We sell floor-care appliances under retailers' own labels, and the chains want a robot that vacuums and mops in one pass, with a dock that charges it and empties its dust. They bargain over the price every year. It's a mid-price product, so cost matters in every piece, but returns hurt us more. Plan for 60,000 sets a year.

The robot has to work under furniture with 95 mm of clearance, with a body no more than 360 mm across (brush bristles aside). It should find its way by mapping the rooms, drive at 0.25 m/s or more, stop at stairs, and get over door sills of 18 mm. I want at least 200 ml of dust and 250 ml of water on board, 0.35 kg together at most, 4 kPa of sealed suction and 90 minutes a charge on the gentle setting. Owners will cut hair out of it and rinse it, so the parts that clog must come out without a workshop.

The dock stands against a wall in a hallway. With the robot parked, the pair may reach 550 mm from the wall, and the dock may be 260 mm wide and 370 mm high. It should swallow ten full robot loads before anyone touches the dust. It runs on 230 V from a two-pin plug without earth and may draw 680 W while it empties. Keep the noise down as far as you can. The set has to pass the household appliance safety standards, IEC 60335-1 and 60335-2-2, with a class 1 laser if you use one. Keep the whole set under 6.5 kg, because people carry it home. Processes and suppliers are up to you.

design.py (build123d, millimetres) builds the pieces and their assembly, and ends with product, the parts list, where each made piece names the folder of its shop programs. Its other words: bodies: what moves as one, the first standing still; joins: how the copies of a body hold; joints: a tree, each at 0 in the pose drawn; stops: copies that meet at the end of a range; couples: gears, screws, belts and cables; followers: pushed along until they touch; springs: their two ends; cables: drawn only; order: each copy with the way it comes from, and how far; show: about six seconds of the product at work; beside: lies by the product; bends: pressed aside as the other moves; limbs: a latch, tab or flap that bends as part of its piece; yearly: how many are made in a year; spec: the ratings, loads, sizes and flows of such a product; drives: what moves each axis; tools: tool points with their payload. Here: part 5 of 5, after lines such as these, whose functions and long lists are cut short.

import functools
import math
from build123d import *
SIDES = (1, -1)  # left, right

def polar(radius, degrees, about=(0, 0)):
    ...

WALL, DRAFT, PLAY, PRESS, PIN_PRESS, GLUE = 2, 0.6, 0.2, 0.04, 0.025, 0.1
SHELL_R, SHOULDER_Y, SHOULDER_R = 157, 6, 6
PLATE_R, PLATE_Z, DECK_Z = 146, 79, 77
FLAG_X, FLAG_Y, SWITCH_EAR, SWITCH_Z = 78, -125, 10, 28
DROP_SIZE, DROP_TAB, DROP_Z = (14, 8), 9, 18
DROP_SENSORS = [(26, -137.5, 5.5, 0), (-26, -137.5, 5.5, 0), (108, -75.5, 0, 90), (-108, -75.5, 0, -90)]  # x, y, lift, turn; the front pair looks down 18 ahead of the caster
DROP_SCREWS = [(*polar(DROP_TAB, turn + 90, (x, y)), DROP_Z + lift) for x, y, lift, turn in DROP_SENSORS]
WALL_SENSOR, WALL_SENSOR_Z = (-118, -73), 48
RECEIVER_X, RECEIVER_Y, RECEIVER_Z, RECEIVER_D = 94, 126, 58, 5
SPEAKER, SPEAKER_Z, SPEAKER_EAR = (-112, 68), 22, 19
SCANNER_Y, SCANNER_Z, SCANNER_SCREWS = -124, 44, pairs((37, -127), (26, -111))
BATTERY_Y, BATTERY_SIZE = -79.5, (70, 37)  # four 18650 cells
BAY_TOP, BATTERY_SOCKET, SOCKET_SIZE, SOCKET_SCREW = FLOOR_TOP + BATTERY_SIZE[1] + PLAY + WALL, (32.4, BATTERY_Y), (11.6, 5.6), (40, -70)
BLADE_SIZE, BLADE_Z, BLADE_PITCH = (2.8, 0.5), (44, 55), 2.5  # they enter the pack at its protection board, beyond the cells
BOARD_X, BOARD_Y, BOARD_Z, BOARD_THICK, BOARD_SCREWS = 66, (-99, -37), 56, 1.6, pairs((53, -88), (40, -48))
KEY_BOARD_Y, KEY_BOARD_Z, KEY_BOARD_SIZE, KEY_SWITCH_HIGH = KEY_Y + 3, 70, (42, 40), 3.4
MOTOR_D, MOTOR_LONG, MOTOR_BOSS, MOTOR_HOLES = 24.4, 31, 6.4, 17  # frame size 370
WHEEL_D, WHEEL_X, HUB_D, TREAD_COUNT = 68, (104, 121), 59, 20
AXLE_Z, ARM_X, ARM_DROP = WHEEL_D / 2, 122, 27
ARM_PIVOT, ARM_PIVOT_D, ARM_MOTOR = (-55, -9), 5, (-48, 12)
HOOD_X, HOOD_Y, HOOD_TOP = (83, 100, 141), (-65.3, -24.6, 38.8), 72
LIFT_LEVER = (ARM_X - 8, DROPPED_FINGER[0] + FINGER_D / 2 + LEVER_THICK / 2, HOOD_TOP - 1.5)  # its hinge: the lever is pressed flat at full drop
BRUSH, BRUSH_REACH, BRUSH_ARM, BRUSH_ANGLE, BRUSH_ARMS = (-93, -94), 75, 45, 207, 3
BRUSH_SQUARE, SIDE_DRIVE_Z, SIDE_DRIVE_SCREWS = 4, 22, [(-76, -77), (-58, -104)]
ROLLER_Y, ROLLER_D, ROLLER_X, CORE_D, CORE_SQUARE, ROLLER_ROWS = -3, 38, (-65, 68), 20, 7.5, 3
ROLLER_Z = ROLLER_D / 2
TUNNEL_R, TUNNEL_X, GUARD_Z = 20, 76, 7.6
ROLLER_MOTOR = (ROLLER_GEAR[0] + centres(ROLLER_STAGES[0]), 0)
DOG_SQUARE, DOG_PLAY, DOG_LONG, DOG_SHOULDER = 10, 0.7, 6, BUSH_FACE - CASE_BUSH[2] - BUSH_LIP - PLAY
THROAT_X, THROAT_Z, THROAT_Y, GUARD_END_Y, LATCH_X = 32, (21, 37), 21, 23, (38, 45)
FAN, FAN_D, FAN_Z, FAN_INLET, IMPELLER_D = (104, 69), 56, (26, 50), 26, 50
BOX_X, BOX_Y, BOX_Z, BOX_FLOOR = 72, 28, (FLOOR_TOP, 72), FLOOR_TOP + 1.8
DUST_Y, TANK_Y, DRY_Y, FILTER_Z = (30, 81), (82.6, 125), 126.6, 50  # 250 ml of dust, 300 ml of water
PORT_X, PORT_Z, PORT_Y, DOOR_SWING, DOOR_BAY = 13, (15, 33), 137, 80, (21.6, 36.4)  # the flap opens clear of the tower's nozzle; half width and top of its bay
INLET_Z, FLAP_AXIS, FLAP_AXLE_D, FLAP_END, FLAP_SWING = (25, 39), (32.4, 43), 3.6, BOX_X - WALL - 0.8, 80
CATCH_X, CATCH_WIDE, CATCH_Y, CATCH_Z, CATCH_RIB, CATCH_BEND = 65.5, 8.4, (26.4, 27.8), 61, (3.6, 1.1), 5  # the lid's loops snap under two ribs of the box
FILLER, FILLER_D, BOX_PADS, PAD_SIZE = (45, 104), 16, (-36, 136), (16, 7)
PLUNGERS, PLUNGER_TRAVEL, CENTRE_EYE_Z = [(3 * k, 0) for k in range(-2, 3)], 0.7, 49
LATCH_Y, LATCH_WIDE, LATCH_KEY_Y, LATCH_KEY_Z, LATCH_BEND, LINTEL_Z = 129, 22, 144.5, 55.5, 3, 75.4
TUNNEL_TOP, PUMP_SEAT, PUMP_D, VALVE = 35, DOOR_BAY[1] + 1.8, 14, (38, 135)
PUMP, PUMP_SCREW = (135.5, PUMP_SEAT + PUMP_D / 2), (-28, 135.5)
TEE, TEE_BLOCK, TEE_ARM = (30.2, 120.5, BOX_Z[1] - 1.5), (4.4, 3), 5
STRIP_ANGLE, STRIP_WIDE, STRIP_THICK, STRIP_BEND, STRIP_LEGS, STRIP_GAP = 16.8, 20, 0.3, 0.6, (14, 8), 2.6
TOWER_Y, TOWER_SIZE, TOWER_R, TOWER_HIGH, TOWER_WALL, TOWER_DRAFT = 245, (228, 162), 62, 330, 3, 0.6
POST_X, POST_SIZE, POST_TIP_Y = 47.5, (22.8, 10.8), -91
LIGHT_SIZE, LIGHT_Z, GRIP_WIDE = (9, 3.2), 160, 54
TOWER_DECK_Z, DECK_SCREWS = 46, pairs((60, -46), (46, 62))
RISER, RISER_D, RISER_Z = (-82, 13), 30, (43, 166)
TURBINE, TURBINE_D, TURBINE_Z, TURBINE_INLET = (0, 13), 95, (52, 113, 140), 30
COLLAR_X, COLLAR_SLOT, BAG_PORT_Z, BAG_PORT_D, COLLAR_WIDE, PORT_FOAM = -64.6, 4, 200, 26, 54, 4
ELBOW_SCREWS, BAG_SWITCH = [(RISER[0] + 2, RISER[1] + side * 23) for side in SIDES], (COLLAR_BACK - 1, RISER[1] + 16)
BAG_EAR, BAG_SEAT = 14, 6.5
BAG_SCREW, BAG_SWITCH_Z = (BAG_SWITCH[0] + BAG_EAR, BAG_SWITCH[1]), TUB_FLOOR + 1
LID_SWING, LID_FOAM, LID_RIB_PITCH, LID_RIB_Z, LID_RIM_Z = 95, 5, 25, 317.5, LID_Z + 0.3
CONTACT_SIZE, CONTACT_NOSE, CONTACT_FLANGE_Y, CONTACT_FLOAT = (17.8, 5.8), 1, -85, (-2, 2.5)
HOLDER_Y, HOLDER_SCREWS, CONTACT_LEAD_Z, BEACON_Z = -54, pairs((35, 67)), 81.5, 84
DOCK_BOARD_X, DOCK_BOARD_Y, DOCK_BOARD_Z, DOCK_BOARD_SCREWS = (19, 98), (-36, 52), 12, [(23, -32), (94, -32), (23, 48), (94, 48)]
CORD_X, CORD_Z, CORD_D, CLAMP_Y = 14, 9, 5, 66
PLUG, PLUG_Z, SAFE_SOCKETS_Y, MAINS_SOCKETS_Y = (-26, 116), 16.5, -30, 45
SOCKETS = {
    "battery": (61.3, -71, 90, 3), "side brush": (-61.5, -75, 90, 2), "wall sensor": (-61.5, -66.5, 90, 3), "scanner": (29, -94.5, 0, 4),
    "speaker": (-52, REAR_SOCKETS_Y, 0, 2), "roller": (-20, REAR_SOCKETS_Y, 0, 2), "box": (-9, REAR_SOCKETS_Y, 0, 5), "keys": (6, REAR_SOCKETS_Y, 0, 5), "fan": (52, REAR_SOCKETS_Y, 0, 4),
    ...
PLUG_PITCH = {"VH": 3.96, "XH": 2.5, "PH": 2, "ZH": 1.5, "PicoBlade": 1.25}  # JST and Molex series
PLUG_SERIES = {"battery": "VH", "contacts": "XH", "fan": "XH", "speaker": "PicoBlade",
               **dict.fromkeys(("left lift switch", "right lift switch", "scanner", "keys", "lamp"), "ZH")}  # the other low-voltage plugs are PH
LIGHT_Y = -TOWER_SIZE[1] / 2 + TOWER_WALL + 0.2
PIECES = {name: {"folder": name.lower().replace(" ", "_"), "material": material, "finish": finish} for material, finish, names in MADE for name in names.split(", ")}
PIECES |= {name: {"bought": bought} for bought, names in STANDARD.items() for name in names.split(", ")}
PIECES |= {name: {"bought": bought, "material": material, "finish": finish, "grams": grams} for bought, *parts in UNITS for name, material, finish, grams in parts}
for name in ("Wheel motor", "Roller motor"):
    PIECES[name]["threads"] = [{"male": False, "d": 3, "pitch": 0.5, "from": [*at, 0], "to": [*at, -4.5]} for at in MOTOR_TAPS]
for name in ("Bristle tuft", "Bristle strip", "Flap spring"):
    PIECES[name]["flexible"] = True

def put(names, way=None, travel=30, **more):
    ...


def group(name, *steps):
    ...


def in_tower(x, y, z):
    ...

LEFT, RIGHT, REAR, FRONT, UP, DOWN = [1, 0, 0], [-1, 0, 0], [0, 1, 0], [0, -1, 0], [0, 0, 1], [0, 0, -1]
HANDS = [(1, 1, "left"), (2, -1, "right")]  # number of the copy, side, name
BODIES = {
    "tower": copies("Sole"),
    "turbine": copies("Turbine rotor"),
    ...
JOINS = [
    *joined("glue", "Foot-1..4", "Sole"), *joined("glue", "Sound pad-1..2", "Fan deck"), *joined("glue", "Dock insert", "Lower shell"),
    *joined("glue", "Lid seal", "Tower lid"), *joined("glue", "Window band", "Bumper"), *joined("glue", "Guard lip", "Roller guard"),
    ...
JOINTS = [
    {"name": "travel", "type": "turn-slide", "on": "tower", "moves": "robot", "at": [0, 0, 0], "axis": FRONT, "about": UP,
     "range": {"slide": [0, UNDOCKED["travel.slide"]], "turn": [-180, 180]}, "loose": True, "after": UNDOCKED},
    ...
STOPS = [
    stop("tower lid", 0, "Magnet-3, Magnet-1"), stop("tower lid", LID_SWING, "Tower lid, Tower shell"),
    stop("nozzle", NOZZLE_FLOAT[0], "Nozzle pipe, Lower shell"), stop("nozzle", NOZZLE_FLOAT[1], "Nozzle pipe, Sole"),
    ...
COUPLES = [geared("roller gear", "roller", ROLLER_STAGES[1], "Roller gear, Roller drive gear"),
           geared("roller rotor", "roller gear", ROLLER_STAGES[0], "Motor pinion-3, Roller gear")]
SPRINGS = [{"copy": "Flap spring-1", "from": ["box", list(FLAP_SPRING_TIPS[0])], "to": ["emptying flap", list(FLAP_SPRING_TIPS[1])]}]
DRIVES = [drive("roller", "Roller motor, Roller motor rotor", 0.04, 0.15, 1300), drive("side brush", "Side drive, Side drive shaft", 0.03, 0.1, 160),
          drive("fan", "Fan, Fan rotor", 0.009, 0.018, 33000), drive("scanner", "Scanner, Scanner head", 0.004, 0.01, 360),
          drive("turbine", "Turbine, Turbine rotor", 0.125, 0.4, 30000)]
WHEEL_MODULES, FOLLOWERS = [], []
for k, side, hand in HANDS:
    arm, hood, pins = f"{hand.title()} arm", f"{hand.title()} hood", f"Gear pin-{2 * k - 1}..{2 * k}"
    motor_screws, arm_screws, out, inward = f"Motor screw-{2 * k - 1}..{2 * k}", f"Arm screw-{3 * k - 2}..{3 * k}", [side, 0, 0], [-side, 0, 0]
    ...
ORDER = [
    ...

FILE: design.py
    group("roller", put("Roller core"), put("Roller blade-1..3, Bristle strip-1..3", LEFT, 145), put("Drive cap", RIGHT), put("Idle cap", LEFT), put("Roller pin", LEFT),
          put("@bearing", LEFT)),
    group("roller cover", put("Roller gear cover"), put("Case bush-3", LEFT)),
    group("roller frame", put("Roller frame"), put("Gear pin-5, Case bush-4", RIGHT), put("Roller motor, Roller motor rotor", LEFT, 160), put("Motor screw-5..6", RIGHT),
          put("Motor pinion-3", RIGHT), put("Roller gear", RIGHT), put("Roller drive gear", RIGHT), put("Roller dog", LEFT), put("@roller cover", RIGHT), put("Case screw-1..3", RIGHT),
          put("@roller", path=[[8, 0, -1.1], [0, 0, -45]], turn={"at": [-TUNNEL_X - DOG_SHOULDER + DOG_LONG / 2, ROLLER_Y, ROLLER_Z], "axis": REAR, "angle": 8}), put("Mouth seal", REAR)),
    group("guard", put("Roller guard"), put("Guard lip", DOWN)),
    group("duct", put("Air duct"), put("Duct lid", UP), put("Outlet gasket", REAR, 70), put("Fan gasket", DOWN)),
    group("keys", put("Key board"), put("Key switch, Key plunger", UP), put("Key switch-2, Key plunger-2", UP)),
    group("upper shell", put("Upper shell"), put("Dock receiver-1..2", FRONT), put("Spring pins, Plunger-1..5", DOWN), put("@keys", DOWN, 60), put("Key board screw-1..2", DOWN, 60)),
    group("bumper", put("Bumper"), put("Window band", FRONT, 135), put("Bumper strip", DOWN), put("Strip screw-1..6", DOWN)),
    group("mop", put("Mop plate"), put("Hook tape-1..2", DOWN), put("Mop cloth", DOWN)),
    group("filter frame", put("Filter frame"), put("Filter mesh", UP)),
    group("box", put("Box"), put("Water valve, Pickup tee", UP, 70), put("Dock receiver-3", path=[[0, -7, 0], [0, 0, 30]]), put("Pump", UP, 45), put("Pump screw", UP, 45), put("Emptying flap", REAR), put("Flap spring", REAR),
          put("Flap pin", DOWN), put("Charging strip-1..2", UP), put("Box cover", UP), put("Contact pads", UP), put("Filler plug", UP), put("Inlet flap", UP, 60),
          put("Lid pin-3", LEFT), put("Lid pin-4", RIGHT), put("@filter frame", UP, 40), put("Foam filter", UP), put("HEPA filter, HEPA seal", UP), put("Filter lid", UP), put("Lid pin-1", LEFT),
          put("Lid pin-2", RIGHT), put("@mop", DOWN)),
    group("robot", put("Chassis"), put("Drop sensor-1..4, Bumper switch-1..2, Wall sensor, Speaker", UP, 60),
          put("Drop sensor screw-1..4, Switch screw-1..2, Wall sensor screw, Speaker screw-1..2", UP, 60), put("@caster", DOWN, 40), put("Stem ring", RIGHT, 10),
          put("Side drive, Side drive shaft", UP, 65), put("Side drive screw-1..2", UP, 60), put("@side brush", DOWN), put("Brush screw", DOWN),
          put("@roller frame", UP, 75), put("Pivot keeper-1..2", UP, 60), put("Keeper screw-1..2", UP, 60), put("@guard", DOWN),
          put("@left module, @right module", UP, 75), put("Hood screw-1..6", UP, 60), put("Fan, Fan rotor", UP, 60), put("Fan screw-1..2", UP, 60), put("@duct", UP),
          put("Duct screw-1..2", UP), put("Scanner, Scanner head", UP), put("Scanner screw-1..4", UP), put("Battery socket, Socket blade-1..3", UP),
          put("Socket screw", UP), put("Main board", UP), put("Board screw-1..4", UP),
          put("Battery", DOWN, 45), put("Battery hatch", DOWN), put("Hatch screw-1..2", DOWN), put("Bumper spring-1..2", FRONT),
          put("@upper shell", UP, 60), put("Shell screw-1..6", DOWN, 70), put("@bumper", path=[[0, 0, 3], [0, -160, 0]]), put("Button", UP), put("Top plate", UP),
          put("@box", REAR, 135)),
    put("@robot", FRONT, 60),
]


def cable(d, finish, body, start, way, *points, ends=DOWN, first=None, aside=0, parted=False):
    """A cable that leaves its start this way and runs through the points, or so far aside of them; first names the body of its start, if that is another.
    A parted cable leaves its neighbours for its last point."""
    points = [Vector(at) for at in (start, *points)]
    chords = [(b - a).normalized() for a, b in zip(points, points[1:])]
    ways = [to.normalized() for to in (Vector(way), *(a + b for a, b in zip(chords, chords[1:])), Vector(ends))]
    side, through = chords[0].cross(Vector(0.1, 0, 1)), []
    for k, (at, to) in enumerate(zip(points, ways)):
        side = (side - to * side.dot(to)).normalized()
        place = at + side * (0 if parted and k == len(points) - 1 else aside) + Vector(0, TOWER_Y * (body == "tower"), 0)
        through.append([first if first and not k else body, [round(v, 1) for v in place], [round(v, 2) for v in to]])
    return {"d": d, "finish": f"{finish} rubber", "through": through}


def socket(name, z=BOARD_Z + BOARD_THICK + 5, pin=None):
    """The middle of a board's socket, or one of its pins."""
    x, y, turn, ways = SOCKETS[name]
    pitch = PLUG_PITCH[PLUG_SERIES.get(name, "PH")]
    return *polar(pitch * (pin - (ways + 1) / 2) if pin else 0, turn, (x, y)), z


def leads(d, *way, to=None, z=BOARD_Z + BOARD_THICK + 5, pins=(1, 2), signal=0, **more):
    """A red and a black lead side by side to the pins of a socket, with a grey signal cable of that size between them."""
    cores = [(d, "red", (d + signal + 0.1) / 2), (d, "black", -(d + signal + 0.1) / 2), (signal, "grey", 0)]
    return [cable(size, finish, *way, *([socket(to, z, pin)] if to else []), aside=aside, parted=bool(to), **more) for (size, finish, aside), pin in zip(cores, pins)]


def through_deck(name, aside=0):
    """The way down through the deck's window, over a socket."""
    x, y, *_ = SOCKETS[name]
    return (x + aside, y, TOWER_DECK_Z + 8), (x + aside, y, TOWER_DECK_Z - 4)


DOCK_PLUG_Z = DOCK_BOARD_Z + BOARD_THICK + 5

# Rails. Tower: 230 V 3 A from the cord, through fuse, varistor, X2 capacitor and a relay with reinforced insulation to the turbine; 24 V 0.9 A from the dock board's supply
# to the contacts; 5 V 0.1 A for the lamp and the beacon, whose four beams have a transistor and a code each and a flat cable between the two leads.
# Robot: battery 14.4 V, fused at 6.3 A, behind a main switch that the power key turns on and the controller holds; 5 V 1.5 A from a step-down converter that the battery
# or the dock feeds; 3.3 V 0.5 A from a regulator; 24 V through the strips and spring pins to a charger chip (0.6 A, 16.8 V) that needs no controller.
# Wheel motors: one DRV8870 each, 1.5 A peak; their encoders go to timer inputs by a flat cable between the two leads. Roller (2.5 A peak) and side brush: one MOSFET
# and one shunt each. Pump: one MOSFET. Speaker: a PAM8302.
# Fan: 14.4 V 2.8 A, speed and tacho lines to its own driver. Scanner: 5 V and a serial port. Drop and wall sensors: analogue inputs.
# Bumper switches, lift switches, three receivers and keys: digital inputs; a lift switch, which closes when its wheel hangs at full drop, or the power key stops all drives.
# The bag switch feeds the turbine's relay.
CABLES = [
    *(cable(d, finish, "robot", (BATTERY_SOCKET[0] + BLADE_SIZE[0] / 2, BATTERY_Y, BLADE_Z[1] - 0.7), LEFT, (48, -78, 53.6), (66, -76, 52.8), (76.5, -74, 63), (68.6, -72, 75),
            socket("battery", BOARD_Z + 10, pin), aside=(2 - pin) * BLADE_PITCH, parted=True) for d, finish, pin in ((1.6, "red", 1), (0.8, "grey", 2), (1.6, "black", 3))),
    *leads(1, "robot", (BRUSH[0] + 21, BRUSH[1], SIDE_DRIVE_Z + 29), UP, (-70, -88, 66), (-65, -80, 70), to="side brush"),
    cable(1.4, "grey", "robot", (WALL_SENSOR[0] - 7.7, WALL_SENSOR[1], WALL_SENSOR_Z + 12), UP, (-117, -71, 68), (-70, -67.5, 70), socket("wall sensor")),
    *leads(0.9, "robot", (*polar(22, 25, (0, SCANNER_Y)), 55), (1, 0.5, 0.3), (28, -108, 63), (29, -100, 69.5), to="scanner", pins=(1, 2, 3), signal=1),
    *leads(0.9, "robot", (SPEAKER[0] + 15, SPEAKER[1], SPEAKER_Z + 2), LEFT, (-87, 58, 33), (-82, 32, 56), (-69, 18, 71), (-59, -12, 74), (-53, -34, 71), to="speaker"),
    *(cable(1.2, finish, "robot", (MOTOR_LONG + 3 - TUNNEL_X, ROLLER_Y, ROLLER_Z + ROLLER_MOTOR[0] + side * 9), LEFT, (-28, -12, 59 + side * 6), (-20 - side, -34, 69),
            socket("roller", pin=1.5 - side / 2), first="roller frame") for side, finish in zip(SIDES, ("red", "black"))),
    *leads(1, "robot", (BOX_PADS[0], BOX_PADS[1] - PAD_SIZE[1] / 2, DECK_Z - 1), FRONT, (-36, 60, DECK_Z - 1), (-34, 5, DECK_Z - 1), (-22, -20, 75), (-11, -35, 71),
           to="box", pins=(1, 2, 3), signal=1),
    *leads(0.9, "robot", socket("key board", KEY_BOARD_Z + BOARD_THICK + 1.5), REAR, (1, -64, 73), (5, -49, 71), to="keys", pins=(1, 2, 4), signal=1),
    *leads(1.4, "robot", (*polar(FAN_D / 2, 235, FAN), 40), (-0.3, -1, 0), (85, 25, 42), (79, 2, 46), (68, -16, 56), (57, -32, 70), to="fan", pins=(1, 2, 3), signal=1),
    cable(1.4, "grey", "robot", (RECEIVER_X, 115, RECEIVER_Z), FRONT, (94, 105, 60), (89, 96, 69), (86, 86, 74.9), (85.5, 78, 75.4), (84, 50, 75.4), (68, 0, 75.5), (37, -32, 73), socket("left receiver")),
    cable(1.4, "grey", "robot", (-RECEIVER_X, 115, RECEIVER_Z), FRONT, (-94.5, 105, 58), (-93, 85, 60), (-86, 40, 69), (-66, 8, 75.5), (-48, -16, 75.4), (-36, -33, 72), socket("right receiver")),
    # box: pump, centre receiver and charging strips
    *(cable(0.9, finish, "box", (BOX_PADS[0] + 2 * side, BOX_PADS[1], BOX_Z[1] - 3), DOWN, (-32.5 + 1.5 * side, 136, 53 + side), (-21, PUMP[0], PUMP[1] + 2 + 1.5 * side), ends=LEFT)
      for side, finish in zip(SIDES, ("red", "black"))),
    *leads(0.7, "box", (BOX_PADS[0], BOX_PADS[1] + 2, BOX_Z[1] - 3), DOWN, (-29, 141, 59), (-16, 146, 51.5), (-3, SHELL_R - 9, CENTRE_EYE_Z), ends=LEFT, pins=(1, 2, 3), signal=0.7),
    cable(1, "black", "box", (BOX_PADS[0] - 6, BOX_PADS[1], BOX_Z[1] - 3), DOWN, (-43, 140, 63.5), (*polar(SHELL_R - STRIP_GAP - STRIP_THICK, 90 + STRIP_ANGLE), 65.5), ends=(-0.2, 1, 0.6)),
    cable(1, "red", "box", (BOX_PADS[0] + 6, BOX_PADS[1], BOX_Z[1] - 3), DOWN, (-21, 140, 60), (30, 141, 60), (*polar(SHELL_R - STRIP_GAP - STRIP_THICK, 90 - STRIP_ANGLE), 65.5),
          ends=(0.6, 1, 0.3)),
    cable(2.6, "white", "box", (TEE[0] + TEE_ARM, *TEE[1:]), LEFT, (47, 119, 58), (47, 112, BOX_FLOOR + 1)),
    cable(2.6, "white", "box", (TEE[0] - TEE_ARM, *TEE[1:]), RIGHT, (-10, 120, 64), (-26, 117, 42), (-28, 112, BOX_FLOOR + 1)),
    cable(2.6, "white", "box", (21, PUMP[0], PUMP[1] + 3.5), LEFT, (31.5, 138.5, 58), (TEE[0], DRY_Y + 3.4, TEE[2]), ends=FRONT),
    cable(2.6, "white", "box", (21, PUMP[0], PUMP[1] - 3.5), LEFT, (*VALVE, BOX_Z[0] + 16)),
    # tower; its mains cord is 1.5 m long, and drawn short
    cable(CORD_D, "white", "tower", (PLUG[0] + 18, PLUG[1], PLUG_Z), LEFT, (7.6, 110, 13), (CORD_X, 95, CORD_Z), (CORD_X, 81, CORD_Z), (CORD_X, CLAMP_Y + 4, CORD_Z),
          (CORD_X, CLAMP_Y - 6, CORD_Z), (12, 48, 14), (11, 43, 26), (16, 43, 36.5), (27, 44, 40.5), (37.5, 45, 35.5), socket("cord", DOCK_BOARD_Z + 12)),
    cable(4, "black", "tower", (TURBINE[0] + 32, TURBINE[1], 74), LEFT, (48, 16, 74), (64, 32, 69), *through_deck("turbine"), socket("turbine", DOCK_BOARD_Z + 12)),
    cable(1.4, "red", "tower", (POST_X, CONTACT_FLANGE_Y + 1.5, CONTACT_LEAD_Z), REAR, (POST_X, HOLDER_Y - 6, CONTACT_LEAD_Z), (POST_X, HOLDER_Y + 5, CONTACT_LEAD_Z), (53, -36, 73),
          *through_deck("contacts", 1.2), socket("contacts", DOCK_PLUG_Z, 2), first="left contact"),

    cable(1.4, "black", "tower", (-POST_X, CONTACT_FLANGE_Y + 1.5, CONTACT_LEAD_Z), REAR, (-POST_X, HOLDER_Y - 6, CONTACT_LEAD_Z), (-POST_X, HOLDER_Y + 4, CONTACT_LEAD_Z),
          (-40, -43, 86), (-10, -46, 92), (25, -45, 92), (48, -33, 76), *through_deck("contacts", -1.2), socket("contacts", DOCK_PLUG_Z, 1), first="right contact"),
    *leads(0.9, "tower", (16, HOLDER_Y + WALL + BOARD_THICK, BEACON_Z), REAR, (24, -44, BEACON_Z), (57, -36, BEACON_Z), *through_deck("beacon"), to="beacon", z=DOCK_PLUG_Z, pins=(1, 2, 4), signal=1),
    *leads(0.9, "tower", (0, LIGHT_Y + 5, LIGHT_Z - 1.9), DOWN, (2, -71, 146), (28, -54, 122), (66, -35, 90), *through_deck("lamp"), to="lamp", z=DOCK_PLUG_Z),
    *leads(0.9, "tower", (*BAG_SWITCH, BAG_SWITCH_Z - BAG_SEAT - WALL), DOWN, (-60.5, 21, 137), (-58, -12, 128), (-30, -42, 118), (20, -46, 108), (72, -27, 92), *through_deck("bag switch"), to="bag switch", z=DOCK_PLUG_Z),
]
for k, side, hand in HANDS:
    on_hand = lambda *points: [(side * x, y, z) for x, y, z in points]
    encoder = (ARM_X - MOTOR_LONG - 0.8, *polar(11, 120, (ARM_MOTOR[0], AXLE_Z + ARM_MOTOR[1])))  # the leads leave ahead of the hood's slot, and slacken as the arm drops
    CABLES += leads(1, "robot", *on_hand(encoder, UP, (92, -39, 70), (86, -41, 74.5), (70, -51, 73)), to=f"{hand} wheel",
                    pins=(1, 2, 4), signal=1, first=f"{hand} arm")
    CABLES += leads(0.9, "robot", *on_hand((LIFT_LEVER[0] - 2.8, LIFT_LEVER[1] + 4, HOOD_TOP + WALL - 0.6), (-1, 0.3, 0.2), (102, -27, 74.6), (88, -23, 74.6), (67, -32, 73)), to=f"{hand} lift switch")
    CABLES += [cable(1.4, "grey", "robot", *on_hand(*points), socket(f"{hand} {name}")) for name, *points in (
        ("front drop sensor", (*DROP_SENSORS[0][:2], DROP_SCREWS[0][2] + 3), UP, (27.5, -132, 35), (32.5, -120, 39), (39.5, -112, 51), (41, -106.5, 65), (41, -100, 69.5)),
        ("side drop sensor", (*DROP_SENSORS[2][:2], DROP_Z + 3), UP, (100, -78, 45), (82, -83, 65), (69, -83.5, 70)),
        ("bumper switch", (FLAG_X, FLAG_Y + 6, SWITCH_Z + 7), UP, (77, -108, 57), (67, -97, 70)))]


def at_work(seconds, clock, distance, turn):
    wheel = lambda side: math.degrees((distance + side * math.radians(turn) * sum(WHEEL_X) / 2) / AXLE_Z)
    return {"move": {"travel.slide": distance, "travel.turn": turn, "left wheel": wheel(-1), "right wheel": wheel(1), "inlet flap": FLAP_SWING,
                     "side brush": 480 * clock, "roller": 540 * clock, "fan": 900 * clock, "scanner": 540 * clock}, "seconds": seconds, "steady": True}


product = {
    "name": "Robot vacuum cleaner with emptying tower",
    "yearly": 60000,
    "pieces": PIECES, "bodies": BODIES, "joins": JOINS, "joints": JOINTS, "stops": STOPS, "couples": COUPLES, "followers": FOLLOWERS, "springs": SPRINGS, "drives": DRIVES,
    "limbs": [{"name": "latch", "of": "Box cover-1", "box": [[-LATCH_WIDE / 2 - 0.5, LATCH_Y, LATCH_KEY_Z - 0.5], [LATCH_WIDE / 2 + 0.5, SHELL_R + 1, LINTEL_Z + 2]],
               "at": [0, LATCH_Y, BOX_Z[1] + 0.3], "axis": RIGHT, "range": [0, LATCH_BEND]},
              *({"name": f"{hand} catch", "of": "Filter lid-1", "box": [[side * CATCH_X - CATCH_WIDE / 2 - 0.5, CATCH_Y[0] - 2, CATCH_Z - 4], [side * CATCH_X + CATCH_WIDE / 2 + 0.5, BOX_Y, BOX_Z[1] - 0.1]],
                 "at": [side * CATCH_X, sum(CATCH_Y) / 2, BOX_Z[1]], "axis": RIGHT, "range": [0, CATCH_BEND]} for _, side, hand in HANDS)],
    "bends": [["Mouth seal-1", "Box-1"]],
    "tools": [{"on": "Box-1", "at": [0, sum(TANK_Y) / 2, sum(BOX_Z) / 2], "payload_kg": 0.35}],  # water and dust
    "cables": CABLES,
    "order": ORDER,
    "beside": ["Mains plug-1"],
    "show": [at_work(1.5, 1.5, 260, 0), at_work(0.8, 2.3, 260, 60), at_work(1.2, 3.5, 260, -40), at_work(0.6, 4.1, 260, 0), at_work(1.4, 5.5, 0, 0),
             {"move": {"emptying flap": DOOR_SWING, "turbine": 1440}, "seconds": 0.6}, {"move": {"emptying flap": 0, "inlet flap": 0, "tower lid": LID_SWING}, "seconds": 0.9}],
    "spec": {"grams": 5500, "volts": 230, "watts": 680,
             "flows": [{"of": "air", "in": [0, THROAT_Y - 5, 29], "out": [0, 60, 30], "open": {"inlet flap": FLAP_SWING}, "bore": 10},  # from the roller into the box
                       {"of": "air", "in": [0, 90, 24], "out": in_tower(COLLAR_X + 14, RISER[1], BAG_PORT_Z), "open": {"emptying flap": DOOR_SWING}, "bore": 10}]},  # from the box into the bag
}
